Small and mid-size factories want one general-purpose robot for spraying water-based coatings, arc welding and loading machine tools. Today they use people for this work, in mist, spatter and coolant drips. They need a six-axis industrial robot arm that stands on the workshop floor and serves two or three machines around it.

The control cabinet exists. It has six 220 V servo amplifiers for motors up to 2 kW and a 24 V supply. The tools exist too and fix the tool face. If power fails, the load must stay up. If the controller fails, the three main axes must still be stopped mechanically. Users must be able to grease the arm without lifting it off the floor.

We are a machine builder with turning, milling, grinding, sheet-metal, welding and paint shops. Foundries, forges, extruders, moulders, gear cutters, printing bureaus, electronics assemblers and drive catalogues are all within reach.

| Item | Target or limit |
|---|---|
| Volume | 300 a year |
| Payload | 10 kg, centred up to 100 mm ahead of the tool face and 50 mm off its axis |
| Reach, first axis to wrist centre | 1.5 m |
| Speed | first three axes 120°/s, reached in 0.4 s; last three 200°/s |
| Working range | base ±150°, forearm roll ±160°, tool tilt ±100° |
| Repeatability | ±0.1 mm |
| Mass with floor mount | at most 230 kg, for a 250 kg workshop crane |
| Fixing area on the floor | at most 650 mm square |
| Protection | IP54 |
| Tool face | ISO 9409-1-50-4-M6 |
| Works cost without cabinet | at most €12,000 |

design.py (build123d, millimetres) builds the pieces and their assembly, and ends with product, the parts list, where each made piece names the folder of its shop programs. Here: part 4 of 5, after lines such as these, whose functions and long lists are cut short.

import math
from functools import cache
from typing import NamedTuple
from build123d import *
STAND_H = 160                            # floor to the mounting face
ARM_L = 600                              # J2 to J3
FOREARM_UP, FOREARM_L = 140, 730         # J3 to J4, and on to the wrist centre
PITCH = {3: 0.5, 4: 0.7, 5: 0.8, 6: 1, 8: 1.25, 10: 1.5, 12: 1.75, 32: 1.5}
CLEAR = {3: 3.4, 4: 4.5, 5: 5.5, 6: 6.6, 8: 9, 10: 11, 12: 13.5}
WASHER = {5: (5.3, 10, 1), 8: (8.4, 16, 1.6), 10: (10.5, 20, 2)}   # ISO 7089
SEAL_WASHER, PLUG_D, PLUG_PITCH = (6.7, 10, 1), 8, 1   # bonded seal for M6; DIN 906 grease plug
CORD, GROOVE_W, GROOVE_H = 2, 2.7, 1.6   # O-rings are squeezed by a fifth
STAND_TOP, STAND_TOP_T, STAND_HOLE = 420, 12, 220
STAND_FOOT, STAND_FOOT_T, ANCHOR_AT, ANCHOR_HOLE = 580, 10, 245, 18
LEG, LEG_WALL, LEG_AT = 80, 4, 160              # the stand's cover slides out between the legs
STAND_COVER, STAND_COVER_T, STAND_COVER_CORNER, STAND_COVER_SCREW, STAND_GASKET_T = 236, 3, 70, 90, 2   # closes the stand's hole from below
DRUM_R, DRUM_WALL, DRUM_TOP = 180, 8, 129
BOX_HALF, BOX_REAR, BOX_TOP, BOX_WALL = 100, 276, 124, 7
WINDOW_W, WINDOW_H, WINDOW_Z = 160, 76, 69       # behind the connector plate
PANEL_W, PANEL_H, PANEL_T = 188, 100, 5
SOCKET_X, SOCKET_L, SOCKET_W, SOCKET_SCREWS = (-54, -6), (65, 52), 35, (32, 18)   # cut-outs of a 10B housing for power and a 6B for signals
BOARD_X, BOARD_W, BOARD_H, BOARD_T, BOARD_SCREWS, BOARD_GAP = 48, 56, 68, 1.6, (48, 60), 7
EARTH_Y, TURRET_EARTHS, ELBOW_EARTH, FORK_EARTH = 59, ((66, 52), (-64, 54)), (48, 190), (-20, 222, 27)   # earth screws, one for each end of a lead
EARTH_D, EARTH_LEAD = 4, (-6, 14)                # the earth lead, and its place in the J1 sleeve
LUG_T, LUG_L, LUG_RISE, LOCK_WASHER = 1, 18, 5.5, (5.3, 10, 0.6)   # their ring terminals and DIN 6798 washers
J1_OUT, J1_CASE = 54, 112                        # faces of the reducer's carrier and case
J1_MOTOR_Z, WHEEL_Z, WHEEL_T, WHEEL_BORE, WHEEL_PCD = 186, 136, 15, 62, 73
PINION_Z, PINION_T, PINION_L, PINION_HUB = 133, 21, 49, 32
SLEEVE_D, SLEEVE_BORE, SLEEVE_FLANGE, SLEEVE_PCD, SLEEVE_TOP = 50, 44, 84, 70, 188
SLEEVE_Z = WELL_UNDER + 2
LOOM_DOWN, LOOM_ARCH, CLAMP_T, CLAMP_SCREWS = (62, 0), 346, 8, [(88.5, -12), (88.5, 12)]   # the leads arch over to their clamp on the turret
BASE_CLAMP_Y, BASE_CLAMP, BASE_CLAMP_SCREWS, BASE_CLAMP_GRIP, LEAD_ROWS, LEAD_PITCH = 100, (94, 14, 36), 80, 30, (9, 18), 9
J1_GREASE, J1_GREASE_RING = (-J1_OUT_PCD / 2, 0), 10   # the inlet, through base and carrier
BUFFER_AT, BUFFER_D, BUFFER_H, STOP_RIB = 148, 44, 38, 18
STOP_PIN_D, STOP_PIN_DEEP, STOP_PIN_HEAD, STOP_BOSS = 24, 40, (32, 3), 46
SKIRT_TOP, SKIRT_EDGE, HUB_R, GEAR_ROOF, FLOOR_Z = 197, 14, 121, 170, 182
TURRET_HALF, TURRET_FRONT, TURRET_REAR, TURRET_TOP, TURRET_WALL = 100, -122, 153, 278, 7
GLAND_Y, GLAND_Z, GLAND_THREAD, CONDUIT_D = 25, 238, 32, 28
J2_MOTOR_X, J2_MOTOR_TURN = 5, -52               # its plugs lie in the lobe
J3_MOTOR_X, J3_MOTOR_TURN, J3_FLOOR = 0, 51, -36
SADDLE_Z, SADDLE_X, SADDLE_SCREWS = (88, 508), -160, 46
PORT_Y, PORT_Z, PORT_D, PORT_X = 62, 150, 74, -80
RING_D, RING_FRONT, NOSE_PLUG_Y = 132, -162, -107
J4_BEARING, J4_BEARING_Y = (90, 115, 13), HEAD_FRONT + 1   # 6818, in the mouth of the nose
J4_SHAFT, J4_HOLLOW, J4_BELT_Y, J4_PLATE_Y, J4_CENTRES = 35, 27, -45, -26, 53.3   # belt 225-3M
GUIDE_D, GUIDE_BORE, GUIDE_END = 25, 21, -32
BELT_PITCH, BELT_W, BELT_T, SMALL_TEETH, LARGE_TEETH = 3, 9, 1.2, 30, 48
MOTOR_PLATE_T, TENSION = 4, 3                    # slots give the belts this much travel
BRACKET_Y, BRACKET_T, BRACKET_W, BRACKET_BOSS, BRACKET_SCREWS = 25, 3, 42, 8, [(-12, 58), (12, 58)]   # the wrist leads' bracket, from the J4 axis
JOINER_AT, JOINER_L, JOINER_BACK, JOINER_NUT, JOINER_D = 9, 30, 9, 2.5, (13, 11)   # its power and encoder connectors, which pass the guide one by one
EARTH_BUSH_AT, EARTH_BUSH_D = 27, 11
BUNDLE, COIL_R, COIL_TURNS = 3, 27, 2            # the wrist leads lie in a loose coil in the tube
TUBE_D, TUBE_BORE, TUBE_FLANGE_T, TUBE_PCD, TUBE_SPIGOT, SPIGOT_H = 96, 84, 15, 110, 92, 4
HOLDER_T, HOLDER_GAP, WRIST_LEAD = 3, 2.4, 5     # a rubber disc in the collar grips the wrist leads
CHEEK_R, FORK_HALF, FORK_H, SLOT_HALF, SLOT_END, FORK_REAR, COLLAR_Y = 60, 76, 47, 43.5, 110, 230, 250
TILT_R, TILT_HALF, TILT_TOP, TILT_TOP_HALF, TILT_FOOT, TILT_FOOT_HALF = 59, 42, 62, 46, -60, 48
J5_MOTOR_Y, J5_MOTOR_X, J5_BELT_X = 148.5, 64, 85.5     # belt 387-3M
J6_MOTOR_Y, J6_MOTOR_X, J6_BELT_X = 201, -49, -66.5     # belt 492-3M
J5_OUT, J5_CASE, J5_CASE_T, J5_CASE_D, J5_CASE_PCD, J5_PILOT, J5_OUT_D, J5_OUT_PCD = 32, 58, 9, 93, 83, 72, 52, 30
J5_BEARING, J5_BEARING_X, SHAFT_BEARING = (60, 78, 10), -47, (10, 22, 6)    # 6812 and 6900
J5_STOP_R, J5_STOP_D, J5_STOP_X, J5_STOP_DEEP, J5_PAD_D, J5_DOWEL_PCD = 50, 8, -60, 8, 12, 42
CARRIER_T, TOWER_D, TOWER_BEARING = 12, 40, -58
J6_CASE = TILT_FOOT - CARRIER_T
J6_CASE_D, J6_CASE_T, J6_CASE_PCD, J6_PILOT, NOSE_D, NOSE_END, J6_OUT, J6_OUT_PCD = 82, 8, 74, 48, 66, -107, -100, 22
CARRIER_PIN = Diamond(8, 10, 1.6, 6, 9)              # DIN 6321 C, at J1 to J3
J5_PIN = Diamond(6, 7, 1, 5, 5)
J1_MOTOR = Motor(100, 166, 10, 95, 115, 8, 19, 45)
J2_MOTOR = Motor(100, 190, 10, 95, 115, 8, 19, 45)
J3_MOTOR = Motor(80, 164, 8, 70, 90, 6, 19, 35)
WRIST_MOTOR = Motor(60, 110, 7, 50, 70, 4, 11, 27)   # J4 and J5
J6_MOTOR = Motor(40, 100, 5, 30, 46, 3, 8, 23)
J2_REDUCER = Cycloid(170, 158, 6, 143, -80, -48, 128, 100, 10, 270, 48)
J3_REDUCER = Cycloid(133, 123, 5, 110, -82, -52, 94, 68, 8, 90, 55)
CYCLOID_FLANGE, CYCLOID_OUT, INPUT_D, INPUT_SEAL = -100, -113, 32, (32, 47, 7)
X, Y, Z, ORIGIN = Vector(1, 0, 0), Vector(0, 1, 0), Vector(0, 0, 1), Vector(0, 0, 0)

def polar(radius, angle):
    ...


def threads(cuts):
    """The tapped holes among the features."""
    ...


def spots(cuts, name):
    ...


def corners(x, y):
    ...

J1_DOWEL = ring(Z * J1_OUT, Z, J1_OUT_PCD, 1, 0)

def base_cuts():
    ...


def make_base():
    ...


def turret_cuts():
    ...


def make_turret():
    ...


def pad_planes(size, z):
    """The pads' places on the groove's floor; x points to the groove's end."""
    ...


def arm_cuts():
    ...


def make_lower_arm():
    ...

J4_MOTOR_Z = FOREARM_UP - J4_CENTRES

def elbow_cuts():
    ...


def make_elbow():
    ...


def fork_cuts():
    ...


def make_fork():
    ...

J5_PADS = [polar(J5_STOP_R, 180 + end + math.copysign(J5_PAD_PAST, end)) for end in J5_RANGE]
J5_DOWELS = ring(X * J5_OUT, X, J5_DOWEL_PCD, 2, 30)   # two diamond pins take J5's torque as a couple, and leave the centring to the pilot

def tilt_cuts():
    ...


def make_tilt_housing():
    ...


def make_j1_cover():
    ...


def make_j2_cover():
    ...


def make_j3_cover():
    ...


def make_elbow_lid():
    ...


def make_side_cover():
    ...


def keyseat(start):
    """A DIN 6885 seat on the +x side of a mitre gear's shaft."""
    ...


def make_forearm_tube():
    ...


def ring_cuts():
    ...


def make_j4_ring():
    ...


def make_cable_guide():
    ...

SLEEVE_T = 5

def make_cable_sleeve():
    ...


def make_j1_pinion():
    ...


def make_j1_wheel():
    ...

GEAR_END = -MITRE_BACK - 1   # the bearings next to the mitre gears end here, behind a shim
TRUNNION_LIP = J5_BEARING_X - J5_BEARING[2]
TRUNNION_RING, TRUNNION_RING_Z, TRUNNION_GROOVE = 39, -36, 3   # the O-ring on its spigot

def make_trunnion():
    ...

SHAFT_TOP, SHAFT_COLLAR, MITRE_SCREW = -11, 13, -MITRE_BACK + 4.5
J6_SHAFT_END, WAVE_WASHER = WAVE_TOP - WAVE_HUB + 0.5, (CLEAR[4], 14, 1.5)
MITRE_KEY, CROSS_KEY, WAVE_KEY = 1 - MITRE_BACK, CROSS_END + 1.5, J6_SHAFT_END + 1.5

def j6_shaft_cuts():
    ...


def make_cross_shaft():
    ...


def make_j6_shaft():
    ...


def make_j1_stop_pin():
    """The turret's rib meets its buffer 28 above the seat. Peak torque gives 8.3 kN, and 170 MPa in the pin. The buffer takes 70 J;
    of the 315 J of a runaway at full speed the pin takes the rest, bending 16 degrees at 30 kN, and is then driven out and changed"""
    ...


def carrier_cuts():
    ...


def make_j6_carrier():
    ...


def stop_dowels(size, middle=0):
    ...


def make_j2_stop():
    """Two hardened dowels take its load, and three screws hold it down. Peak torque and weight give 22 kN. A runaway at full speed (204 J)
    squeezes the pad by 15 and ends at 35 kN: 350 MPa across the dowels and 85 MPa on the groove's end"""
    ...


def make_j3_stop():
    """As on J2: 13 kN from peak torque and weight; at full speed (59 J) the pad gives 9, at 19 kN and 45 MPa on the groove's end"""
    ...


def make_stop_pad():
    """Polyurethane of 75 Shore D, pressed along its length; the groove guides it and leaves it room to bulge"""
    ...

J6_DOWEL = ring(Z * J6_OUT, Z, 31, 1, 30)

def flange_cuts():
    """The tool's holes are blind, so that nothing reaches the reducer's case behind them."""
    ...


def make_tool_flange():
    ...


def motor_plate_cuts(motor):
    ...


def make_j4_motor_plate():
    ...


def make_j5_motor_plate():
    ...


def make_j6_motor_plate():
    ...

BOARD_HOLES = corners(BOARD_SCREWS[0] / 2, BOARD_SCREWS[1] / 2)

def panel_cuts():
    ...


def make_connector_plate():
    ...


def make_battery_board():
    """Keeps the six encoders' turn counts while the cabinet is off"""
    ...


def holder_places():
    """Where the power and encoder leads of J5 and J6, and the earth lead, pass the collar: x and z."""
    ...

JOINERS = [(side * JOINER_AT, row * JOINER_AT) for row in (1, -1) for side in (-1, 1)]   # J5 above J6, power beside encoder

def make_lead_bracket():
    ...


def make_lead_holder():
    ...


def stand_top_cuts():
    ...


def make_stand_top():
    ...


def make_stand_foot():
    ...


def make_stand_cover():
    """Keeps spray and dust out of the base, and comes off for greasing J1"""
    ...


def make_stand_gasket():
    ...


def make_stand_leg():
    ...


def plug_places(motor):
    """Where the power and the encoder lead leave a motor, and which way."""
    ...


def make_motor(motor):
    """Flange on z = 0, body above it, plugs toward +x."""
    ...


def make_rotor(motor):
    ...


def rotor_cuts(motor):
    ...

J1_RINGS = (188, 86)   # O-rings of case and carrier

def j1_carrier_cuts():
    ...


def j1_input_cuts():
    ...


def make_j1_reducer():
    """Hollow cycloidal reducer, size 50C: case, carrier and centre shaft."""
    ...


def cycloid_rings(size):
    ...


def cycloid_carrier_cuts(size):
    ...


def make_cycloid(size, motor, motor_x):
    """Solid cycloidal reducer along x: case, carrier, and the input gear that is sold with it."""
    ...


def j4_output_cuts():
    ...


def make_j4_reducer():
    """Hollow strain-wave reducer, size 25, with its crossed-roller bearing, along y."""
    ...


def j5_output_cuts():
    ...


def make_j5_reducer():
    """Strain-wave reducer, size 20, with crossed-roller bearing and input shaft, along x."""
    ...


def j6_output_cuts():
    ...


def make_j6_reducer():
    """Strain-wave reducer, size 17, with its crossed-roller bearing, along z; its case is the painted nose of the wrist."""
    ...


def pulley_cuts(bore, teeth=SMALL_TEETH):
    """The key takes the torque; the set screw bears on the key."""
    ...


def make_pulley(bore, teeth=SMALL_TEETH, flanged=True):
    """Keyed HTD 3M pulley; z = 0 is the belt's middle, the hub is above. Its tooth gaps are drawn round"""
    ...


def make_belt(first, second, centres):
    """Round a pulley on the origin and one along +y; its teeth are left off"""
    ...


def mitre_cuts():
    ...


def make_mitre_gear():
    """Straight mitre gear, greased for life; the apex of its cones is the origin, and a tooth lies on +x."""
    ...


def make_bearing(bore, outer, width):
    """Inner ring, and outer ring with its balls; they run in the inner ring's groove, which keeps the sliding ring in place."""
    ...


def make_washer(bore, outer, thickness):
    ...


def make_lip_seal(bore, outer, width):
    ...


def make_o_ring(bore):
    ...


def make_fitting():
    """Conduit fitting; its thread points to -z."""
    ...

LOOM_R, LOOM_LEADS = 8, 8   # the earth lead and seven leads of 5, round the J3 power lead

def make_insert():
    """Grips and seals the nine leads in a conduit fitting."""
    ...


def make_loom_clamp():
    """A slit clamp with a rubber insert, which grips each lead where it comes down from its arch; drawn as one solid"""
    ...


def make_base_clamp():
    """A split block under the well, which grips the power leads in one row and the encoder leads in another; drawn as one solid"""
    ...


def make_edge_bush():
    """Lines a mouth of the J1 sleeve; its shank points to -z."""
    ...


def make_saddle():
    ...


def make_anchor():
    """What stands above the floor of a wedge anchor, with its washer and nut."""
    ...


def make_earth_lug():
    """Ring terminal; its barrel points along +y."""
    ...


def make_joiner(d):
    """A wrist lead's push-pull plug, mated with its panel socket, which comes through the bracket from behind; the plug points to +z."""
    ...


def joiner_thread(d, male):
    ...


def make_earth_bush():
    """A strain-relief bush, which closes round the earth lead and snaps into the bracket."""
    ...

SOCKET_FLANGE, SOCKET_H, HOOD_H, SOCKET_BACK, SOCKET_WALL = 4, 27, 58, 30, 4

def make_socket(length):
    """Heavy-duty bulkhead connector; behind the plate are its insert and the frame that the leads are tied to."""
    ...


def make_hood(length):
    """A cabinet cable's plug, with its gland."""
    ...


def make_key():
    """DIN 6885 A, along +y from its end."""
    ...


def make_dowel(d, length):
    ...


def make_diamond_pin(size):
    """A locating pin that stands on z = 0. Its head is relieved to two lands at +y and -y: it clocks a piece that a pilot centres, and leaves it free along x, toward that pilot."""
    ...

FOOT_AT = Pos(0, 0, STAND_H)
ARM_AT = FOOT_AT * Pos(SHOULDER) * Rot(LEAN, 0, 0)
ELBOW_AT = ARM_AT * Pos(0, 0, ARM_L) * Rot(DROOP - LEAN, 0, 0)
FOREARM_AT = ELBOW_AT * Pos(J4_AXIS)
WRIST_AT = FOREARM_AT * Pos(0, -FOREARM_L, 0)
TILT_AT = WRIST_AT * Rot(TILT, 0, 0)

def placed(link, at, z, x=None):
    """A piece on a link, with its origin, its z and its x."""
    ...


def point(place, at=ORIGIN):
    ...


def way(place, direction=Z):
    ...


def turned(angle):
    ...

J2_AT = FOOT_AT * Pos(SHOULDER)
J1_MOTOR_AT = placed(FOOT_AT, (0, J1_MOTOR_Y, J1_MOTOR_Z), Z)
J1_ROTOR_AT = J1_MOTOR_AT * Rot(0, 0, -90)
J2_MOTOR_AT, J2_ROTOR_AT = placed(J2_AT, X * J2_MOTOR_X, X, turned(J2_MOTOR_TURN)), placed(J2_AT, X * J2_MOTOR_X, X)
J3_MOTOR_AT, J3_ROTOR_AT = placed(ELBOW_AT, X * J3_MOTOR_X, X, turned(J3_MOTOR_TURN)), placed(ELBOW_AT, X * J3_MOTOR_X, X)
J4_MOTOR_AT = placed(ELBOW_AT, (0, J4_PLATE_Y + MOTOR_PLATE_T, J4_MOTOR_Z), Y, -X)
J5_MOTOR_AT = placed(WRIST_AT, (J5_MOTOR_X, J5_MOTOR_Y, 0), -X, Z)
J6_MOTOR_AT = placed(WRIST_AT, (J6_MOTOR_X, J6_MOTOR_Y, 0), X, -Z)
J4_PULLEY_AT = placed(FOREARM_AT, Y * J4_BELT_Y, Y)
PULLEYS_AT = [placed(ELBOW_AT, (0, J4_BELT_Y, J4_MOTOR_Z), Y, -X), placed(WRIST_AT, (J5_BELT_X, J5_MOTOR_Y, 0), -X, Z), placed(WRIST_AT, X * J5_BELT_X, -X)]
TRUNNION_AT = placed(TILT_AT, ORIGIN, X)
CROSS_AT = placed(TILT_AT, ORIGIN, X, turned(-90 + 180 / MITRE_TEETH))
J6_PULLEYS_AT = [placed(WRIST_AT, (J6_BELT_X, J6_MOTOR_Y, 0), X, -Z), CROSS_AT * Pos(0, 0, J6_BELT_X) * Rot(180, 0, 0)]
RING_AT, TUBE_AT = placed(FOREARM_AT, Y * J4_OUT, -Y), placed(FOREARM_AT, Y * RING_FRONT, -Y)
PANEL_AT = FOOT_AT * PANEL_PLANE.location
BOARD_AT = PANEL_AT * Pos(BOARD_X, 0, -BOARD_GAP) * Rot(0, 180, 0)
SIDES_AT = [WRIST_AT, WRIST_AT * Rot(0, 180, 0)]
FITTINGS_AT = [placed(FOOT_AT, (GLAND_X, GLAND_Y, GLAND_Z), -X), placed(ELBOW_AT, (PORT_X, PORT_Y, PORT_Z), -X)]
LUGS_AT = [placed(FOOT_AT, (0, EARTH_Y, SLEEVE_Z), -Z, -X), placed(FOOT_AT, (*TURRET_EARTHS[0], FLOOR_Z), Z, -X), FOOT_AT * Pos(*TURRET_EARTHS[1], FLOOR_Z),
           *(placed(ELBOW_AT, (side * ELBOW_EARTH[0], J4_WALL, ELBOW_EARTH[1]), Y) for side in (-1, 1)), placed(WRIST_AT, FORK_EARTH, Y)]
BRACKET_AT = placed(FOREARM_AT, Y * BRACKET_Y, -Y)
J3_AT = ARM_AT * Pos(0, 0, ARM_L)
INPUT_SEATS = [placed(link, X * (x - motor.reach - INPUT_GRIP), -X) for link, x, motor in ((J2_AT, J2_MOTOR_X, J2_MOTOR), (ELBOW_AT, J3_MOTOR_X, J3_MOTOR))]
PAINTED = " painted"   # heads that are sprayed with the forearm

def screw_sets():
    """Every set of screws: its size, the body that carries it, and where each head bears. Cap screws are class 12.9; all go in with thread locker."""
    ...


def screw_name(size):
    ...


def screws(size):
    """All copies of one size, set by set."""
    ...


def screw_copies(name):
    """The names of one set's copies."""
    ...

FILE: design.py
# ================================================================ harness
def rounded(corners, radius):
    """Points and headings along straights that are joined by bends of one radius; corners are (body, point)."""
    path = [(*corners[0], (corners[1][1] - corners[0][1]).normalized())]
    for (_, a), (body, b), (_, c) in zip(corners, corners[1:], corners[2:]):
        come, go = (b - a).normalized(), (c - b).normalized()
        half = math.radians(come.get_angle(go)) / 2
        reach = radius * math.tan(half)
        middle = b + (go - come).normalized() * radius * (1 / math.cos(half) - 1)
        for p, heading in ((b - come * reach, come), (middle, (come + go).normalized()), (b + go * reach, go)):
            if (p - path[-1][1]).length > 3:
                path.append((body, p, heading))
    if (corners[-1][1] - path[-1][1]).length < 3:
        path.pop()
    return [*path, (*corners[-1], (corners[-1][1] - corners[-2][1]).normalized())]


def beside(path, offset):
    """A lead that runs in a loom, at an offset from its middle that follows the bends."""
    out, last = [], path[0][2]
    for body, p, heading in path:
        if last.cross(heading).length > 1e-6:
            offset = offset.rotate(Axis(ORIGIN, last.cross(heading)), last.get_angle(heading))
        out.append((body, p + offset, heading))
        last = heading
    return out


def cable(d, path, finish="black rubber"):
    return {"d": d, "finish": finish, "through": [[body, [round(v, 2) for v in p], [round(v, 4) for v in heading]] for body, p, heading in path]}


# Each motor's power lead and encoder lead: diameter, and place in the J1 sleeve
LEADS = [((8, 6, 12), (5, 14, 6)), ((8, 6, -12), (5, 14, -6)), ((7, -3, 0), (5, 6, 0)),
         ((5, -10, 7), (5, -2, 8)), ((5, -12, 0), (5, -2, -8)), ((5, -10, -7), (5, 12, 0))]
BOARD_PLUG = Vector(19, 0, 8)   # on the battery board
LOOP_X = -280                   # the outer side of the elbow's conduit loop


foot, arm, elbow, wrist = (lambda *p, at=at: point(at, Vector(*p)) for at in (FOOT_AT, ARM_AT, ELBOW_AT, WRIST_AT))


def conduit():
    """A loop from the turret to the foot of the lower arm, through the arm, and a loop to the elbow."""
    saddle = SADDLE_X - CONDUIT_D / 2 - 0.5
    return rounded([("turret", point(FITTINGS_AT[0], Z * 6)), ("turret", foot(-232, GLAND_Y, GLAND_Z)), ("lower arm", arm(-236, 0, -150)), ("lower arm", arm(-234, 0, -22)),
                    ("lower arm", arm(saddle, 0, 54)), ("lower arm", arm(saddle, 0, 572)), ("lower arm", arm(LOOP_X, 0, 616)),
                    ("elbow", elbow(LOOP_X, PORT_Y, PORT_Z)), ("elbow", point(FITTINGS_AT[1], Z * 6))], 3.05 * CONDUIT_D)


def inserts_at():
    """The sealing inserts in the two fittings, turned to the leads."""
    lead = beside(conduit(), Y * LOOM_R)
    return [Plane(point(at, Z * -4), x_dir=lead[end][1] - conduit()[end][1], z_dir=way(at)).location for at, end in zip(FITTINGS_AT, (0, -1))]


def all_leads():
    return [*(lead for pair in LEADS for lead in pair), (EARTH_D, *EARTH_LEAD)]


def socket_of(lead):
    """0 for power and earth, 1 for signals."""
    return int(lead in [pair[1] for pair in LEADS])


def base_clamp_place(lead):
    row = sorted((other for other in all_leads() if socket_of(other) == socket_of(lead)), key=lambda other: other[1:])
    return Vector(LEAD_PITCH * (row.index(lead) - (len(row) - 1) / 2), BASE_CLAMP_Y, LEAD_ROWS[socket_of(lead)])

def through_j1(lead, *onward):
    """A lead's way from its socket through the base's clamp, up the sleeve, over an arch and down through the turret's clamp, and onward."""
    (d, u, v), socket, (cx, _, cz) = lead, socket_of(lead), base_clamp_place(lead)
    x, z, down = SOCKET_X[socket] + 0.9 * (u - 8 * socket + 2), WINDOW_Z + 2 + 0.8 * v, 148 - 0.3 * v
    middle = LOOM_DOWN[0] / 2
    spring = LOOM_ARCH - middle
    low = [("frame", foot(*p)) for p in ((x, BOX_REAR + PANEL_T - SOCKET_BACK, z), (x, down, z), (cx, down, cz), (cx, BASE_CLAMP_Y - 20, cz), (u, v, cz), (u, v, SLEEVE_Z + 6))]
    arch = [("turret", foot(middle + (u - middle) * c, v, spring + (middle - u) * s), Vector(s, 0, c)) for c, s in (polar(1, a) for a in range(0, 180, 30))]
    high = [("turret", p) for p in (foot(LOOM_DOWN[0] - u, v, spring), foot(LOOM_DOWN[0] - u, v, onward[0].Z - STAND_H), *onward)]
    return [*rounded(low, 3.2 * d), *arch, *rounded(high, 3.2 * d)]


def through_j4(guide, holder):
    """A lead's way from the mouth of the cable guide to the lead holder, in a loose coil; guide and holder are its places there."""
    first, last, steps = RING_FRONT + 16, COLLAR_Y - FOREARM_L, 12 * COIL_TURNS
    ease = lambda t: math.sin(math.pi / 2 * max(0, min(t, 1))) ** 2

    def at(t):
        (x, z), out = polar(COIL_R * ease(4 * t), 360 * COIL_TURNS * t + 90), ease(3 * t - 2)
        return Vector(guide[0] + x, 0, guide[1] + z) * (1 - out) + Vector(holder[0], 0, holder[1]) * out + Y * (first + (last - first) * t)
    return [("forearm", point(FOREARM_AT, at(k / steps)), way(FOREARM_AT, (at(k / steps + 1e-4) - at(k / steps - 1e-4)).normalized())) for k in range(steps + 1)]


def to_guide(start, guide):
    """Corners from a place in front of the bracket into the cable guide."""
    x, y, z = start
    return [point(FOREARM_AT, Vector(p)) for p in (start, (x, y - 5, z), (guide[0], GUIDE_END + 6, guide[1]), (guide[0], GUIDE_END - 4, guide[1]))]


def on_body(body, *points):
    return [(body, p) for p in points]


def earth_leads():
    """Socket-1 to the base and to the turret, the turret to the elbow, and the elbow to the wrist fork"""
    bend, low, side = 3.15 * EARTH_D, WINDOW_Z - 22, ELBOW_EARTH[0]
    lug = lambda k, beyond=0, z=LUG_RISE: point(LUGS_AT[k], Vector(0, LUG_L + beyond, z))
    inside = beside(conduit(), Y * LOOM_R)
    (_, y0, z0), (_, y1, z1) = point(FOOT_AT.inverse(), inside[0][1]), point(ELBOW_AT.inverse(), inside[-1][1])
    base = on_body("frame", foot(SOCKET_X[0], BOX_REAR + PANEL_T - SOCKET_BACK, low), foot(SOCKET_X[0], 220, low), foot(SOCKET_X[0], 150, SLEEVE_Z - LUG_RISE), lug(0, 13) + X * SOCKET_X[0],
                   lug(0, 13), lug(0))
    up = on_body("turret", lug(2), lug(2, 16), lug(2, 16, z0 - FLOOR_Z), foot(-70, y0, z0), inside[0][1])
    down = on_body("elbow", inside[-1][1], elbow(-side, y1, z1), elbow(-side, y1, z1 + 30), elbow(-side, 10, z1 + 30), lug(3, 22), lug(3))
    bush, behind, guide, (hx, hz) = FOREARM_UP + EARTH_BUSH_AT, BRACKET_Y + 22, (0, LOOM_R), holder_places()[-1]
    back = on_body("elbow", lug(4), lug(4, 14), elbow(side, behind, bush), elbow(0, behind, bush), *to_guide((0, BRACKET_Y - 15, EARTH_BUSH_AT), guide)[1:])
    fork = on_body("forearm", wrist(hx, COLLAR_Y, hz), wrist(hx, FORK_EARTH[1] + LUG_RISE, hz), lug(5))
    return [rounded(base, bend), through_j1(all_leads()[-1], lug(1)), [*rounded(up, bend)[:-1], *inside[:-1], *rounded(down, bend)],
            [*rounded(back, bend), *through_j4(guide, (hx, hz))[:-1], *rounded(fork, bend)]]


def harness():
    motors = [(J1_MOTOR_AT, J1_MOTOR), (J2_MOTOR_AT, J2_MOTOR), (J3_MOTOR_AT, J3_MOTOR), (J4_MOTOR_AT, WRIST_MOTOR), (J5_MOTOR_AT, WRIST_MOTOR), (J6_MOTOR_AT, J6_MOTOR)]
    cables = [cable(CONDUIT_D, conduit(), "black plastic")]
    for axis, ((at, motor), pair) in enumerate(zip(motors, LEADS), 1):
        for kind, (lead, (mouth, _)) in enumerate(zip(pair, plug_places(motor))):
            d, plug = lead[0], point(at, mouth)
            local = lambda link, p=plug: point(link.inverse(), p)
            if axis <= 2:
                px, py, pz = local(FOOT_AT)
                rest = [(px, py, 222 + 10 * kind)] if axis == 1 else [(40 + 10 * kind, -102, 236 + 9 * kind), (40 + 10 * kind, py, pz)]
                cables.append(cable(d, through_j1(lead, *(foot(*p) for p in rest), plug)))
                continue
            k = 2 * (axis - 3) + kind
            inside = beside(conduit(), turned(360 * k / LOOM_LEADS) * LOOM_R * bool(k))
            (_, y0, z0), (_, y1, z1) = local(FOOT_AT, inside[0][1]), local(ELBOW_AT, inside[-1][1])
            first = through_j1(lead, foot(22, y0 + 3, z0), foot(-62, y0, z0), inside[0][1])
            px, py, pz = local(ELBOW_AT if axis <= 4 else WRIST_AT)
            if axis <= 4:
                via = [(38 + 6 * kind, y1, z1), (38 + 6 * kind, y1, 92), (38 + 6 * kind, py, pz)] if axis == 3 else [(px, y1, z1), (px, y1, pz)]
                last = [*(elbow(*p) for p in via), plug]
            else:
                (jx, jz), (hx, hz) = JOINERS[k - 4], holder_places()[k - 4]
                guide = math.copysign(BUNDLE, jx), math.copysign(BUNDLE, jz)
                last = [elbow(-52, y1, z1), elbow(jx, y1, FOREARM_UP + jz), elbow(jx, BRACKET_Y + BRACKET_T + JOINER_BACK, FOREARM_UP + jz)]
                near = on_body("elbow", *to_guide((jx, BRACKET_Y - JOINER_L, jz), guide))
                far = on_body("forearm", wrist(hx, COLLAR_Y, hz), wrist(hx, py, hz), plug)
                cables.append(cable(d, [*rounded(near, 3.2 * d), *through_j4(guide, (hx, hz))[:-1], *rounded(far, 3.2 * d)]))
            cables.append(cable(d, [*first[:-1], *inside[:-1], *rounded([inside[-1][:2], *on_body("elbow", *last)], 3.2 * d)]))
    board, socket = point(BOARD_AT, BOARD_PLUG), foot(SOCKET_X[1] + 12, BOX_REAR + PANEL_T - SOCKET_BACK, WINDOW_Z - 18)
    cables.append(cable(3, rounded([("frame", p) for p in (board, board - Y * 24, Vector(socket.X, board.Y - 24, socket.Z), socket)], 10), "red plastic"))
    cables += [cable(EARTH_D, path, "green plastic") for path in earth_leads()]
    for x in SOCKET_X:   # to the cabinet
        gland = BOX_REAR + PANEL_T + SOCKET_H + HOOD_H + 26
        back = gland + 80 + x / 2
        way_out = [(x, gland, WINDOW_Z), (x, back, WINDOW_Z), (x - 190, back, 8 - STAND_H), (x - 300, back, 8 - STAND_H)]
        cables.append(cable(16, rounded([("frame", foot(x, y, z)) for x, y, z in way_out], 50)))
    return cables


# ================================================================ the product
if __name__ == "__main__":
    j1_case, j1_carrier, j1_centre = make_j1_reducer()
    j2_case, j2_carrier, j2_gear = make_cycloid(J2_REDUCER, J2_MOTOR, J2_MOTOR_X)
    j3_case, j3_carrier, j3_gear = make_cycloid(J3_REDUCER, J3_MOTOR, J3_MOTOR_X)
    j4_case, j4_output, j4_wave = make_j4_reducer()
    j5_case, j5_output, j5_wave = make_j5_reducer()
    j6_case, j6_output, j6_wave = make_j6_reducer()
    leg, side_cover, fitting, saddle, stop_pad = make_stand_leg(), make_side_cover(), make_fitting(), make_saddle(), make_stop_pad()
    mitre_gear, shim, key = make_mitre_gear(), make_washer(10.1, SHAFT_COLLAR, 1), make_key()
    (small_inner, small_outer), (large_inner, large_outer), (nose_inner, nose_outer) = (make_bearing(*size) for size in (SHAFT_BEARING, J5_BEARING, J4_BEARING))
    standoff, input_seal = make_washer(3, 4.2, BOARD_GAP + PANEL_T), make_lip_seal(*INPUT_SEAL)
    carrier_pin, j5_pin, dowel_8, dowel_5 = make_diamond_pin(CARRIER_PIN), make_diamond_pin(J5_PIN), make_dowel(8, 20), make_dowel(5, 12)
    shaft_bearings = [at * Pos(0, 0, z) for at in (CROSS_AT, TILT_AT) for z in (TOWER_BEARING, GEAR_END - SHAFT_BEARING[2])]
    stop_at = lambda link, size: placed(link, X * CYCLOID_FLANGE, -X, turned(size.stop_at))
    keys = [(CROSS_AT, MITRE_KEY), (TILT_AT, MITRE_KEY), (CROSS_AT, CROSS_KEY), (TILT_AT, WAVE_KEY)]
    under = lambda name, size: [place * Pos(0, 0, -size[2]) * make_washer(*size) for place in screw_sets()[name].places]
    ring_nut = lambda d: make_washer(d + 1, d + 4, JOINER_NUT)

    assembly = Compound(children=[
        Pos(0, 0, 0) * make_stand_foot(),  # Stand foot-1
        *[Pos(x, y, STAND_FOOT_T) * make_anchor() for x, y in corners(ANCHOR_AT, ANCHOR_AT)],  # Floor anchor
        *[Pos(x, y, STAND_FOOT_T) * leg for x, y in corners(LEG_AT, LEG_AT)],  # Stand leg
        Pos(0, 0, STAND_H - STAND_TOP_T) * make_stand_top(),  # Stand top-1
        Pos(0, 0, STAND_H - STAND_TOP_T - STAND_GASKET_T) * make_stand_gasket(),  # Stand gasket-1
        Pos(0, 0, STAND_H - STAND_TOP_T - STAND_GASKET_T - STAND_COVER_T) * make_stand_cover(),  # Stand cover-1
        FOOT_AT * make_base(),  # Base-1
        FOOT_AT * Pos(0, 0, SLEEVE_Z) * make_cable_sleeve(),  # Cable sleeve-1
        *[placed(FOOT_AT, Z * z, out) * make_edge_bush() for z, out in ((SLEEVE_Z - SLEEVE_T, -Z), (SLEEVE_TOP, Z))],  # Edge bush
        FOOT_AT * make_base_clamp(),  # Base cable clamp-1
        FOOT_AT * Pos(0, 0, SLEEVE_Z + GROOVE_H / 2) * make_o_ring(SLEEVE_D),  # Sleeve O-ring-1
        *[at * make_earth_lug() for at in LUGS_AT],  # Earth terminal
        *[at * Pos(0, 0, LUG_T) * make_washer(*LOCK_WASHER) for at in LUGS_AT],  # Toothed washer
        FOOT_AT * Pos(0, -BUFFER_AT, DRUM_TOP) * make_j1_stop_pin(),  # J1 stop pin-1
        FOOT_AT * Pos(0, -BUFFER_AT, DRUM_TOP) * make_washer(STOP_PIN_D, BUFFER_D, BUFFER_H),  # J1 buffer-1
        PANEL_AT * make_connector_plate(),  # Connector plate-1
        PANEL_AT * Pos(SOCKET_X[0], 0, PANEL_T) * make_socket(SOCKET_L[0]),  # Socket-1
        PANEL_AT * Pos(SOCKET_X[1], 0, PANEL_T) * make_socket(SOCKET_L[1]),  # Signal socket-1
        PANEL_AT * Pos(SOCKET_X[0], 0, PANEL_T + SOCKET_H) * make_hood(SOCKET_L[0]),  # Plug-1
        PANEL_AT * Pos(SOCKET_X[1], 0, PANEL_T + SOCKET_H) * make_hood(SOCKET_L[1]),  # Signal plug-1
        *[PANEL_AT * Pos(BOARD_X + x, y, PANEL_T) * Rot(180, 0, 0) * standoff for x, y in BOARD_HOLES],  # Standoff
        BOARD_AT * make_battery_board(),  # Battery board-1
        FOOT_AT * j1_carrier,  # J1 reducer carrier-1
        FOOT_AT * j1_case,  # J1 reducer case-1
        FOOT_AT * j1_centre,  # J1 reducer input-1
        FOOT_AT * Pos(0, 0, J1_CASE - 0.8) * make_o_ring(J1_RINGS[0]),  # J1 case O-ring-1
        FOOT_AT * Pos(0, 0, J1_OUT + 0.8) * make_o_ring(J1_RINGS[1]),  # J1 carrier O-ring-1
        FOOT_AT * Pos(*J1_GREASE, J1_OUT + 0.8) * make_o_ring(J1_GREASE_RING),  # J1 inlet O-ring-1
        FOOT_AT * Pos(0, 0, WHEEL_Z) * make_j1_wheel(),  # J1 centre gear-1
        J1_ROTOR_AT * Pos(0, 0, PINION_Z - J1_MOTOR_Z) * make_j1_pinion(),  # J1 pinion-1
        J1_ROTOR_AT * Pos(0, 0, PINION_Z - J1_MOTOR_Z - 3) * make_washer(CLEAR[6], 26, 3),  # End washer-1
        J1_MOTOR_AT * make_motor(J1_MOTOR),  # J1 motor-1
        J1_ROTOR_AT * make_rotor(J1_MOTOR),  # J1 rotor-1
        FOOT_AT * make_turret(),  # Turret-1
        placed(FOOT_AT, Z * FLOOR_Z, -Z) * make_lip_seal(SLEEVE_D, 65, 8),  # Sleeve seal-1
        FOOT_AT * Pos(0, 0, TURRET_TOP) * make_loom_clamp(),  # Cable clamp-1
        FOOT_AT * make_j1_cover(),  # J1 cover-1
        FOOT_AT * make_j2_cover(),  # J2 cover-1
        J2_AT * j2_case,  # J2 reducer case-1
        ARM_AT * j2_carrier,  # J2 reducer carrier-1
        J2_AT * j2_gear,  # J2 input gear-1
        placed(J2_AT, X * (J2_REDUCER.seat - 0.8), X) * make_o_ring(cycloid_rings(J2_REDUCER)[0]),  # J2 case O-ring-1
        placed(ARM_AT, X * (CYCLOID_OUT + 0.8), X) * make_o_ring(cycloid_rings(J2_REDUCER)[1]),  # J2 carrier O-ring-1
        stop_at(J2_AT, J2_REDUCER) * make_j2_stop(),  # J2 stop-1
        J2_MOTOR_AT * make_motor(J2_MOTOR),  # J2 motor-1
        J2_ROTOR_AT * make_rotor(J2_MOTOR),  # J2 rotor-1
        *[placed(link, X * (x - 14), -X) * input_seal for link, x in ((J2_AT, J2_MOTOR_X), (ELBOW_AT, J3_MOTOR_X))],  # Input seal
        *[at * make_washer(*SEAL_WASHER) for at in INPUT_SEATS],  # Sealing washer
        ARM_AT * make_lower_arm(),  # Lower arm-1
        *[ARM_AT * at.location * stop_pad for at in (*pad_planes(J2_REDUCER, 0), *pad_planes(J3_REDUCER, ARM_L))],  # Stop pad
        *under("J2 carrier", WASHER[10]),  # Washer M10
        *under("J3 carrier", WASHER[8]),  # Washer M8
        *[placed(ARM_AT, (SADDLE_X, 0, z), -X) * saddle for z in SADDLE_Z],  # Conduit saddle
        *[at * fitting for at in FITTINGS_AT],  # Conduit fitting
        *[at * make_insert() for at in inserts_at()],  # Cable grommet
        FOOT_AT * Pos(J1_DOWEL[0]) * carrier_pin,  # Diamond pin 8-1
        *[placed(ARM_AT, spots(arm_cuts(), name)[0], X) * carrier_pin for name in ("J2 dowel", "J3 dowel")],  # Diamond pin 8
        ELBOW_AT * make_elbow(),  # Elbow-1
        ELBOW_AT * j3_case,  # J3 reducer case-1
        J3_AT * j3_carrier,  # J3 reducer carrier-1
        ELBOW_AT * j3_gear,  # J3 input gear-1
        placed(ELBOW_AT, X * (J3_REDUCER.seat - 0.8), X) * make_o_ring(cycloid_rings(J3_REDUCER)[0]),  # J3 case O-ring-1
        placed(J3_AT, X * (CYCLOID_OUT + 0.8), X) * make_o_ring(cycloid_rings(J3_REDUCER)[1]),  # J3 carrier O-ring-1
        stop_at(ELBOW_AT, J3_REDUCER) * make_j3_stop(),  # J3 stop-1
        *[stop_at(link, size) * Pos(*at, -10) * dowel_8 for link, size in ((J2_AT, J2_REDUCER), (ELBOW_AT, J3_REDUCER)) for at in stop_dowels(size)],  # Stop dowel
        J3_MOTOR_AT * make_motor(J3_MOTOR),  # J3 motor-1
        J3_ROTOR_AT * make_rotor(J3_MOTOR),  # J3 rotor-1
        ELBOW_AT * make_j3_cover(),  # J3 cover-1
        ELBOW_AT * make_elbow_lid(),  # Elbow lid-1
        FOREARM_AT * j4_case,  # J4 reducer case-1
        FOREARM_AT * j4_output,  # J4 reducer output-1
        FOREARM_AT * j4_wave,  # J4 wave generator-1
        J4_PULLEY_AT * make_pulley(J4_SHAFT, LARGE_TEETH),  # J4 pulley-1
        placed(FOREARM_AT, Y * J4_BELT_Y, Y) * make_belt(LARGE_TEETH, SMALL_TEETH, J4_CENTRES),  # J4 belt-1
        placed(ELBOW_AT, (0, J4_PLATE_Y + MOTOR_PLATE_T, J4_MOTOR_Z), -Y) * make_j4_motor_plate(),  # J4 motor plate-1
        *[at * make_motor(WRIST_MOTOR) for at in (J4_MOTOR_AT, J5_MOTOR_AT)],  # Wrist motor
        *[at * make_rotor(WRIST_MOTOR) for at in (J4_MOTOR_AT, J5_MOTOR_AT)],  # Wrist rotor
        PULLEYS_AT[1] * make_pulley(WRIST_MOTOR.shaft),  # Pulley 11-1
        *[at * make_pulley(WRIST_MOTOR.shaft, flanged=False) for at in PULLEYS_AT[::2]],  # Plain pulley 11
        RING_AT * make_cable_guide(),  # Cable guide-1
        BRACKET_AT * Pos(0, 0, -BRACKET_T) * make_lead_bracket(),  # Lead bracket-1
        *[BRACKET_AT * Pos(*at) * make_joiner(JOINER_D[0]) for at in JOINERS[::2]],  # Wrist connector
        *[BRACKET_AT * Pos(*at) * make_joiner(JOINER_D[1]) for at in JOINERS[1::2]],  # Encoder connector
        *[BRACKET_AT * Pos(*at) * ring_nut(JOINER_D[0]) for at in JOINERS[::2]],  # Ring nut M14
        *[BRACKET_AT * Pos(*at) * ring_nut(JOINER_D[1]) for at in JOINERS[1::2]],  # Ring nut M12
        BRACKET_AT * Pos(0, EARTH_BUSH_AT) * make_earth_bush(),  # Earth lead bush-1
        placed(WRIST_AT, Y * (COLLAR_Y - SPIGOT_H - (HOLDER_GAP + HOLDER_T) / 2), Y) * make_lead_holder(),  # Lead holder-1
        placed(FOREARM_AT, Y * J4_BEARING_Y, Y) * nose_inner,  # J4 bearing inner-1
        placed(FOREARM_AT, Y * J4_BEARING_Y, Y) * nose_outer,  # J4 bearing outer-1
        RING_AT * make_j4_ring(),  # J4 output ring-1
        TUBE_AT * make_forearm_tube(),  # Forearm tube-1
        placed(RING_AT, spots(ring_cuts(), "dowel")[0] - Z * 6, Z) * dowel_5,  # Dowel 5x12-1
        placed(WRIST_AT, spots(fork_cuts(), "collar dowel")[0] - Y * 6, Y) * dowel_5,  # Dowel 5x12-2
        placed(RING_AT, spots(ring_cuts(), "output dowel")[0] - Z * 6, Z) * dowel_5,  # Dowel 5x12-3
        placed(TILT_AT, J6_DOWEL[0] - Z * 5, Z) * dowel_5,  # Dowel 5x12-4
        *[placed(TILT_AT, at, X, at - X * J5_OUT) * j5_pin for at in J5_DOWELS],  # Diamond pin 6
        WRIST_AT * make_fork(),  # Wrist fork-1
        *[at * side_cover for at in SIDES_AT],  # Side cover
        WRIST_AT * j5_case,  # J5 reducer case-1
        TILT_AT * j5_output,  # J5 reducer output-1
        WRIST_AT * j5_wave,  # J5 wave generator-1
        placed(WRIST_AT, (J5_MOTOR_X, J5_MOTOR_Y, 0), X) * make_j5_motor_plate(),  # J5 motor plate-1
        placed(WRIST_AT, X * J5_BELT_X, X, -Z) * make_belt(SMALL_TEETH, SMALL_TEETH, J5_MOTOR_Y),  # J5 belt-1
        placed(WRIST_AT, (J6_MOTOR_X, J6_MOTOR_Y, 0), -X) * make_j6_motor_plate(),  # J6 motor plate-1
        J6_MOTOR_AT * make_motor(J6_MOTOR),  # J6 motor-1
        J6_MOTOR_AT * make_rotor(J6_MOTOR),  # J6 rotor-1
        J6_PULLEYS_AT[0] * make_pulley(J6_MOTOR.shaft),  # Pulley 8-1
        J6_PULLEYS_AT[1] * make_pulley(SHAFT_BEARING[0], flanged=False),  # Plain pulley 10-1
        placed(WRIST_AT, X * J6_BELT_X, X, -Z) * make_belt(SMALL_TEETH, SMALL_TEETH, J6_MOTOR_Y),  # J6 belt-1
        TILT_AT * make_tilt_housing(),  # Tilt housing-1
        *[placed(TILT_AT, (-TILT_HALF, *at), X) * make_dowel(J5_PAD_D + 0.2, J5_STOP_DEEP) for at in J5_PADS],  # J5 stop pad
        *under("J5 output", WASHER[5]),  # Washer M5
        TRUNNION_AT * Pos(0, 0, TRUNNION_RING_Z) * make_o_ring(TRUNNION_RING),  # Trunnion O-ring-1
        TILT_AT * Pos(0, 0, TILT_FOOT + GROOVE_H / 2) * make_o_ring(TOWER_D),  # J6 carrier O-ring-1
        TILT_AT * Pos(0, 0, J6_CASE + GROOVE_H / 2) * make_o_ring(J6_PILOT),  # J6 case O-ring-1
        TRUNNION_AT * make_trunnion(),  # Trunnion-1
        TRUNNION_AT * Pos(0, 0, TRUNNION_LIP) * large_inner,  # J5 bearing inner-1
        TRUNNION_AT * Pos(0, 0, TRUNNION_LIP) * large_outer,  # J5 bearing outer-1
        CROSS_AT * make_cross_shaft(),  # Cross shaft-1
        TILT_AT * make_j6_shaft(),  # J6 shaft-1
        *[at * small_inner for at in shaft_bearings],  # Shaft bearing inner
        *[at * small_outer for at in shaft_bearings],  # Shaft bearing outer
        *[at * Pos(0, 0, GEAR_END) * shim for at in (CROSS_AT, TILT_AT)],  # Shim
        *[at * Pos(0, 0, TOWER_BEARING + SHAFT_BEARING[2]) * make_washer(10.1, SHAFT_COLLAR, GEAR_END - TOWER_BEARING - 2 * SHAFT_BEARING[2]) for at in (CROSS_AT, TILT_AT)],  # Bearing spacer
        *[at * keyseat(z).plane.location * Pos(0, z) * key for at, z in keys],  # Shaft key
        *under("J6 wave", WAVE_WASHER),  # J6 end washer
        *[at * mitre_gear for at in (CROSS_AT, TILT_AT)],  # Mitre gear
        TILT_AT * make_j6_carrier(),  # J6 carrier-1
        TILT_AT * j6_case,  # J6 reducer case-1
        TILT_AT * j6_output,  # J6 reducer output-1
        TILT_AT * j6_wave,  # J6 wave generator-1
        TILT_AT * make_tool_flange(),  # Tool flange-1
        *screws("ISO4762 M3x6"),  # Screw M3x6
        *screws("ISO4762 M3x10"),  # Screw M3x10
        *screws("ISO4762 M4x8"),  # Screw M4x8
        *screws("ISO4762 M4x12"),  # Screw M4x12
        *screws("ISO4762 M4x16"),  # Screw M4x16
        *screws("ISO4762 M4x25"),  # Screw M4x25
        *screws("ISO4762 M4x30"),  # Screw M4x30
        *screws("ISO4762 M5x8"),  # Screw M5x8
        *screws("ISO4762 M5x10"),  # Screw M5x10
        *screws("ISO4762 M5x12"),  # Screw M5x12
        *screws("ISO4762 M5x16"),  # Screw M5x16
        *screws("ISO4762 M5x20"),  # Screw M5x20
        *screws("ISO4762 M5x20" + PAINTED),  # Painted screw M5x20
        *screws("ISO4762 M5x25"),  # Screw M5x25
        *screws("ISO4762 M5x30"),  # Screw M5x30
        *screws("ISO4762 M5x40"),  # Screw M5x40
        *screws("ISO4762 M5x55"),  # Screw M5x55
        *screws("ISO4762 M6x12"),  # Screw M6x12
        *screws("ISO4762 M6x20"),  # Screw M6x20
        *screws("ISO4762 M6x25"),  # Screw M6x25
        *screws("ISO4762 M6x25" + PAINTED),  # Painted screw M6x25
        *screws("ISO4762 M6x30"),  # Screw M6x30
        *screws("ISO4762 M6x50"),  # Screw M6x50
        *screws("ISO4762 M6x60"),  # Screw M6x60
        *screws("ISO4762 M8x20"),  # Screw M8x20
        *screws("ISO4762 M8x25"),  # Screw M8x25
        *screws("ISO4762 M8x35"),  # Screw M8x35
        *screws("ISO4762 M8x55"),  # Screw M8x55
        *screws("ISO4762 M10x35"),  # Screw M10x35
        *screws("ISO4762 M10x55"),  # Screw M10x55
        *screws("ISO4762 M12x30"),  # Screw M12x30
        *screws("ISO10642 M4x25"),  # Countersunk screw M4x25
        *screws("ISO10642 M4x40"),  # Countersunk screw M4x40
        *screws("ISO10642 M5x8"),  # Countersunk screw M5x8
        *screws("ISO4026 M3x5"),  # Set screw M3x5
        *screws("ISO4026 M4x6"),  # Set screw M4x6
        *screws("DIN906 M8x8"),  # Grease plug
    ])

    RED, BLACK, STEEL, SIX, EIGHT = "#c8352c paint", "blackened steel", "steel", range(1, 7), range(1, 9)

    def made(name, material, finish, cuts=()):
        return {name: {"folder": name.lower().replace(" ", "_"), "material": material, "finish": finish, **({"threads": threads(cuts)} if threads(cuts) else {})}}

    def bought(name, what, finish, grams, cuts=(), material="steel", **more):
        return {name: {"bought": what, "finish": finish, "material": material, "grams": grams, **({"threads": threads(cuts)} if cuts else {}), **more}}

    def unit(what, *parts):
        return {name: piece for part in parts for name, piece in bought(part[0], what, *part[1:]).items()}

    def servo(names, what, motor, case, rotor):
        return unit(f"AC servo motor {what}, 3000 rpm, with shaft seal, 24 V holding brake, absolute encoder and thermal protector", (names[0], "black paint", case), (names[1], STEEL, rotor, rotor_cuts(motor)))

    def male(d, length, fine=0):
        return [{"male": True, "d": d, "pitch": fine or PITCH[d], "from": [0, 0, 0], "to": [0, 0, -length]}]

    def copies(name, *numbers):
        return [f"{name}-{k}" for k in numbers]

    def one(*names):
        return [f"{name}-1" for name in names]

    def put(names, link=FOOT_AT, direction=Z, travel=0):
        return {"put": names, **({"from": list(way(link, direction)), "travel": travel} if travel else {})}

    def drive_in(name):
        group = screw_sets()[name]
        return put(screw_copies(name), group.places[0], Z, group.length + 8)

    def beside_tube(name):
        """Screws that come in beside the forearm tube, half of them from each side."""
        group = screw_sets()[name]
        out = way(group.places[0]) * (group.length + 8)
        return [{"put": [copy for copy, place in zip(screw_copies(name), group.places) if place.position.X * side > 0], "path": [list(out), list(X * side * 60)]} for side in (-1, 1)]

    def earth_screws(name, *numbers):
        return [*(put(copies(piece, *numbers), LUGS_AT[numbers[0] - 1], Z, 200) for piece in ("Earth terminal", "Toothed washer")), drive_in(name)]

    def group(name, *steps):
        return {"group": name, "steps": list(steps)}

    def hinge(name, parent, child, link, at, axis, limits=None, drawn=0):
        return {"name": name, "type": "hinge", "on": parent, "moves": child, "at": list(point(link, at)), "axis": list(way(link, axis)),
                **({"range": [end - drawn for end in limits]} if limits else {})}

    def shaft_unit(name, housing, shaft, link, k):
        """One bearing is pressed on a mitre gear's shaft, and slides into the housing with it; the other is pressed on by its inner ring, down to the spacer."""
        bearing = lambda number: [f"Shaft bearing inner-{number}", f"Shaft bearing outer-{number}"]
        return [put([shaft]), put(bearing(2 * k - 1), link, Z, 60), put([f"Bearing spacer-{k}"], link, Z, 50), put([housing], link, Z, 70), put(bearing(2 * k), link, Z, 30),
                put([f"Shim-{k}"], link, Z, 25), put([f"Shaft key-{k}"], link, X, 40), put([f"Mitre gear-{k}"], link, Z, 25), drive_in(name), put([f"Shaft key-{k + 2}"], link, X, 40)]

    members = {
        "frame": one("Base"),
        "turret": [*one("Turret", "J1 reducer case", "J1 case O-ring", "J1 motor", "Sleeve seal", "J1 cover", "J2 cover", "J2 reducer case", "J2 case O-ring", "J2 stop", "J2 motor",
                        "Input seal", "Conduit fitting", "Cable grommet", "Cable clamp"), *copies("Earth terminal", 2, 3), *copies("Toothed washer", 2, 3), *copies("Stop dowel", 1, 2)],
        "J1 centre gear": one("J1 reducer input", "J1 centre gear"),
        "J1 rotor": one("J1 rotor", "J1 pinion", "End washer"),
        "J2 rotor": one("J2 rotor", "J2 input gear", "Sealing washer"),
        "lower arm": [*one("Lower arm", "J2 reducer carrier", "J2 carrier O-ring", "J3 reducer carrier", "J3 carrier O-ring"), *copies("Conduit saddle", 1, 2), *copies("Diamond pin 8", 2, 3),
                      *copies("Washer M10", *EIGHT), *copies("Washer M8", *EIGHT), *copies("Stop pad", 1, 2, 3, 4)],

        "elbow": [*one("Elbow", "J3 reducer case", "J3 case O-ring", "J3 stop", "J3 motor", "J3 cover", "Elbow lid", "J4 reducer case", "J4 belt", "J4 motor plate", "Wrist motor",
                       "J4 bearing outer", "Lead bracket", "Earth lead bush"), "Input seal-2", "Conduit fitting-2", "Cable grommet-2", *copies("Wrist connector", 1, 2),
                  *copies("Encoder connector", 1, 2), *copies("Ring nut M14", 1, 2), *copies("Ring nut M12", 1, 2),
                  *copies("Earth terminal", 4, 5), *copies("Toothed washer", 4, 5), *copies("Stop dowel", 3, 4)],
        "J3 rotor": [*one("J3 rotor", "J3 input gear"), "Sealing washer-2"],
        "J4 rotor": one("Wrist rotor", "Plain pulley 11"),
        "J4 input": one("J4 wave generator", "J4 pulley"),
        "forearm": [*one("Forearm tube", "J4 reducer output", "J4 output ring", "J4 bearing inner", "Cable guide", "Wrist fork", "J5 reducer case", "J5 motor plate", "J5 belt", "J6 motor plate",
                         "J6 motor", "J6 belt", "J5 bearing outer", "Lead holder"), "Wrist motor-2", "Earth terminal-6", "Toothed washer-6", *copies("Side cover", 1, 2),
                    *copies("Dowel 5x12", 1, 2, 3)],
        "J5 rotor": ["Wrist rotor-2", "Pulley 11-1"],
        "J5 input": ["J5 wave generator-1", "Plain pulley 11-2"],
        "J6 rotor": one("J6 rotor", "Pulley 8"),
        "tilt": [*one("Tilt housing", "J5 reducer output", "Trunnion", "Trunnion O-ring", "J5 bearing inner", "J6 carrier", "J6 carrier O-ring", "J6 reducer case", "J6 case O-ring"),
                 *copies("Shaft bearing outer", 1, 2, 3, 4), *copies("Diamond pin 6", 1, 2), *copies("J5 stop pad", 1, 2), *copies("Washer M5", *SIX)],
        "J6 cross shaft": [*one("Cross shaft", "Mitre gear", "Shim", "Bearing spacer", "Plain pulley 10"), *copies("Shaft key", 1, 3), *copies("Shaft bearing inner", 1, 2)],
        "J6 input": [*one("J6 shaft", "J6 wave generator", "J6 end washer"), "Mitre gear-2", "Shim-2", "Bearing spacer-2", *copies("Shaft key", 2, 4), *copies("Shaft bearing inner", 3, 4)],
        "flange": [*one("Tool flange", "J6 reducer output"), "Dowel 5x12-4"],
    }

    product = {
        "name": "Six-axis industrial robot arm, 10 kg, 1.5 m",
        "yearly": 300,
        "pieces": {
            **made("Stand foot", "mild steel S235", "black paint"),
            **made("Stand leg", "mild steel S235", "black paint"),
            **made("Stand top", "mild steel S235", "black paint", stand_top_cuts()),
            **made("Stand gasket", "rubber NBR", "black rubber"),
            **made("Stand cover", "mild steel S235", "black paint"),
            **made("Base", "ductile iron", RED, base_cuts()),
            **made("Turret", "ductile iron", RED, turret_cuts()),
            **made("Lower arm", "aluminium A356", RED, arm_cuts()),
            **made("Elbow", "aluminium A356", RED, elbow_cuts()),
            **made("Forearm tube", "aluminium A356", RED),
            **made("Wrist fork", "aluminium A356", RED, fork_cuts()),
            **made("Tilt housing", "aluminium A356", RED, tilt_cuts()),
            **made("J1 cover", "aluminium A356", RED),
            **made("J2 cover", "aluminium A356", RED),
            **made("J3 cover", "aluminium A356", RED),
            **made("Elbow lid", "aluminium A356", RED),
            **made("Side cover", "aluminium A356", RED),
            **made("Connector plate", "mild steel S235", RED, panel_cuts()),
            **made("Battery board", "FR4", "green plastic"),
            **made("Cable sleeve", "steel C45", BLACK),
            **made("J1 centre gear", "case-hardening steel 16MnCr5", STEEL),
            **made("J1 pinion", "case-hardening steel 16MnCr5", STEEL),
            **made("J2 stop", "steel C45", BLACK),
            **made("J3 stop", "steel C45", BLACK),
            **made("J1 stop pin", "steel C45", BLACK),
            **made("Stop pad", "TPU", "yellow plastic"),
            **made("Lead bracket", "mild steel S235", "zinc steel"),
            **made("Lead holder", "rubber NBR", "black rubber"),
            **made("J4 motor plate", "mild steel S235", "zinc steel", motor_plate_cuts(WRIST_MOTOR)),
            **made("J5 motor plate", "mild steel S235", "zinc steel", motor_plate_cuts(WRIST_MOTOR)),
            **made("J6 motor plate", "mild steel S235", "zinc steel", motor_plate_cuts(J6_MOTOR)),
            **made("J4 output ring", "aluminium 6061-T6", RED, ring_cuts()),
            **made("Cable guide", "acetal (POM)", "white plastic"),
            **made("Trunnion", "steel C45", BLACK),
            **made("Cross shaft", "steel C45", BLACK),
            **made("J6 shaft", "steel C45", BLACK, j6_shaft_cuts()),
            **made("J6 carrier", "aluminium 6061-T6", RED, carrier_cuts()),
            **made("Tool flange", "steel C45", BLACK, flange_cuts()),
            **servo(("J1 motor", "J1 rotor"), "220 V 1.5 kW, 4.77 N m, 100 mm frame", J1_MOTOR, 4300, 1300),
            **servo(("J2 motor", "J2 rotor"), "220 V 2 kW, 6.37 N m, 100 mm frame", J2_MOTOR, 5000, 1600),
            **servo(("J3 motor", "J3 rotor"), "220 V 750 W, 2.39 N m, 80 mm frame", J3_MOTOR, 2400, 700),
            **servo(("Wrist motor", "Wrist rotor"), "220 V 200 W, 0.64 N m, 60 mm frame", WRIST_MOTOR, 1050, 250),
            **servo(("J6 motor", "J6 rotor"), "220 V 100 W, 0.32 N m, 40 mm frame", J6_MOTOR, 550, 120),
            # The reducers' bolt patterns and steps are even rings and plain shoulders, to be matched to the supplier's drawings
            **unit("hollow cycloidal reducer size 50C, 32.54:1, 490 N m, with output seal", ("J1 reducer case", STEEL, 7600), ("J1 reducer carrier", STEEL, 6300, j1_carrier_cuts()), ("J1 reducer input", STEEL, 700, j1_input_cuts())),
            **unit("cycloidal reducer size 170, 125:1, 495 N m, with output seal", ("J2 reducer case", STEEL, 3000), ("J2 reducer carrier", STEEL, 5200, cycloid_carrier_cuts(J2_REDUCER)), ("J2 input gear", STEEL, 440)),
            **unit("cycloidal reducer size 25N, 126:1, 245 N m, with output seal", ("J3 reducer case", STEEL, 1800), ("J3 reducer carrier", STEEL, 2000, cycloid_carrier_cuts(J3_REDUCER)), ("J3 input gear", STEEL, 430)),
            **unit("hollow strain wave reducer size 25, 50:1, 39 N m, with crossed-roller bearing",
                   ("J4 reducer case", STEEL, 800), ("J4 reducer output", STEEL, 900, j4_output_cuts()), ("J4 wave generator", STEEL, 380)),
            **unit("strain wave reducer size 20, 80:1, 34 N m, with crossed-roller bearing",
                   ("J5 reducer case", STEEL, 620), ("J5 reducer output", STEEL, 300, j5_output_cuts()), ("J5 wave generator", STEEL, 150)),
            **unit("strain wave reducer size 17, 50:1, 16 N m, with crossed-roller bearing",
                   ("J6 reducer case", RED, 360), ("J6 reducer output", STEEL, 240, j6_output_cuts()), ("J6 wave generator", STEEL, 80)),
            **unit("ball bearing 6812-2RS 60x78x10", ("J5 bearing inner", STEEL, 40), ("J5 bearing outer", STEEL, 65)),
            # The 6818 stands 44 ahead of the J4 reducer's own bearing and takes about half of the forearm's moment (490 N m at most): 5.6 kN of its 20
            **unit("ball bearing 6818-2RS C2 90x115x13", ("J4 bearing inner", STEEL, 105), ("J4 bearing outer", STEEL, 175)),
            **unit("ball bearing 6900-2RS C3 10x22x6", ("Shaft bearing inner", STEEL, 3), ("Shaft bearing outer", STEEL, 7)),
            **bought("Mitre gear", "hardened mitre gear, module 1.5, 20 teeth, bore 10 with keyway", STEEL, 60, mitre_cuts()),
            **bought("Shim", "shim ring 10x13x1", STEEL, 0.4),
            **bought("Bearing spacer", "spacer sleeve 10x13x15", STEEL, 6),
            **bought("Shaft key", "parallel key DIN 6885 A 3x3x10", STEEL, 0.7),
            **bought("J6 end washer", "shaft end washer 4.5x14x1.5", BLACK, 1.6),
            **bought("End washer", "shaft end washer 6.6x26x3", BLACK, 12),
            **bought("J4 pulley", "flanged timing pulley HTD 3M, 48 teeth, bore 35 with keyway", "aluminium", 31, pulley_cuts(J4_SHAFT, LARGE_TEETH), "aluminium"),
            **bought("Pulley 11", "flanged timing pulley HTD 3M, 30 teeth, bore 11 with keyway", "aluminium", 20, pulley_cuts(WRIST_MOTOR.shaft), "aluminium"),
            **bought("Plain pulley 11", "timing pulley HTD 3M without flanges, 30 teeth, bore 11 with keyway", "aluminium", 19, pulley_cuts(WRIST_MOTOR.shaft), "aluminium"),
            **bought("Pulley 8", "flanged timing pulley HTD 3M, 30 teeth, bore 8 with keyway", "aluminium", 22, pulley_cuts(J6_MOTOR.shaft), "aluminium"),
            **bought("Plain pulley 10", "timing pulley HTD 3M without flanges, 30 teeth, bore 10 with keyway", "aluminium", 20, pulley_cuts(SHAFT_BEARING[0]), "aluminium"),
            **bought("J4 belt", "timing belt HTD 225-3M-9", "black rubber", 5, material="rubber CR"),
            **bought("J5 belt", "timing belt HTD 387-3M-9", "black rubber", 9, material="rubber CR"),
            **bought("J6 belt", "timing belt HTD 492-3M-9", "black rubber", 11, material="rubber CR"),
            **bought("Sleeve seal", "shaft seal 50x65x8 NBR", "black rubber", 16, material="rubber NBR"),
            **bought("Input seal", "shaft seal 32x47x7 NBR", "black rubber", 10, material="rubber NBR"),
            **{f"{axis} {part} O-ring": {"bought": f"ORING {bore}x{CORD}", "material": "rubber NBR"}
               for axis, bores in (("J1", J1_RINGS), ("J2", cycloid_rings(J2_REDUCER)), ("J3", cycloid_rings(J3_REDUCER))) for part, bore in zip(("case", "carrier"), bores)},
            **{f"{name} O-ring": {"bought": f"ORING {bore}x{CORD}", "material": "rubber NBR"}
               for name, bore in (("Sleeve", SLEEVE_D), ("J1 inlet", J1_GREASE_RING), ("Trunnion", TRUNNION_RING), ("J6 carrier", TOWER_D), ("J6 case", J6_PILOT))},
            **bought("Sealing washer", "bonded seal washer 6.7x10x1", "zinc steel", 0.3),
            **bought("J1 buffer", "polyurethane bush 24x44x38, 95 Shore A", "yellow plastic", 49, material="TPU"),
            **bought("J5 stop pad", "polyurethane buffer plug 12x8, 95 Shore A", "yellow plastic", 1, material="TPU"),
            **bought("Stop dowel", "hardened dowel pin ISO 8734 8x20", STEEL, 8),
            **bought("Floor anchor", "wedge anchor M16x125 with washer and nut", "zinc steel", 100, hosted=True),   # the grams above the floor
            **bought("Earth terminal", "ring terminal M5 for 2.5 mm2", "tin", 1, material="copper"),
            **bought("Toothed washer", "toothed lock washer DIN 6798 A 5.3", "zinc steel", 0.3),
            **bought("Edge bush", "push-in edge bush for a tube of 44 bore", "black plastic", 5, material="PA6"),
            **bought("Earth lead bush", "strain-relief bush for a 4 mm lead and an 11 mm hole", "black rubber", 1, material="TPE"),
            **bought("Wrist connector", "push-pull connector, 6 ways, 250 V 5 A: panel socket and plug with cable grip; key A for J5, B for J6", "black plastic", 14, material="PA6",
                     threads=joiner_thread(JOINER_D[0], True)),
            **bought("Encoder connector", "shielded push-pull connector, 6 ways, 30 V: panel socket and plug with cable grip; key A for J5, B for J6", "chrome", 16, material="brass",
                     threads=joiner_thread(JOINER_D[1], True)),
            **bought("Ring nut M14", "slotted panel nut M14x0.5", "chrome", 1.5, material="brass", threads=joiner_thread(JOINER_D[0], False)),
            **bought("Ring nut M12", "slotted panel nut M12x0.5", "chrome", 1.3, material="brass", threads=joiner_thread(JOINER_D[1], False)),
            **bought("Conduit fitting", "conduit fitting NW23, M32x1.5", "black plastic", 20, material="PA6", threads=male(GLAND_THREAD, 11)),
            **bought("Cable grommet", "slit multiple sealing insert for M32, 7 x 5, 1 x 7 and 1 x 4", "black rubber", 3, material="rubber NBR"),
            **bought("Cable clamp", "slit cable clamp with a rubber insert for 13 leads", "black plastic", 14, material="PA6"),
            **bought("Base cable clamp", "split strain-relief block with rubber inserts for 13 leads", "black plastic", 45, material="PA6"),
            **bought("Conduit saddle", "conduit saddle clip 28 mm, with a rib for the corrugation", "zinc steel", 14),
            **unit("heavy-duty connector set size 10B, keyed, 42 contacts of 10 A and earth, 250 V: bulkhead housing with lever and strain-relief frame, and cable hood",
                   ("Socket", "light grey paint", 200, (), "aluminium"), ("Plug", "light grey paint", 220, (), "aluminium")),
            **unit("heavy-duty connector set size 6B, keyed, 24 signal contacts and screen: bulkhead housing with lever and strain-relief frame, and cable hood",
                   ("Signal socket", "light grey paint", 160, (), "aluminium"), ("Signal plug", "light grey paint", 180, (), "aluminium")),
            "Standoff": {"bought": "STANDOFF M3x12"},
            "Washer M5": {"bought": "ISO7089 M5", "finish": BLACK},
            "Washer M8": {"bought": "ISO7089 M8", "finish": BLACK},
            "Washer M10": {"bought": "ISO7089 M10", "finish": BLACK},
            **bought("Diamond pin 8", "hardened diamond locating pin DIN 6321 C 8x10", STEEL, 4),   # these are pressed in with their lands square to the radius
            **bought("Diamond pin 6", "hardened diamond locating pin, head 6 g6 x 7, shank 5 m6 x 5", STEEL, 2),
            "Dowel 5x12": {"bought": "ISO2338 5x12"},
            **{screw_name(s.size): {"bought": s.size.removesuffix(PAINTED), "finish": RED if s.size.endswith(PAINTED) or name == "vent" else BLACK} for name, s in screw_sets().items()},
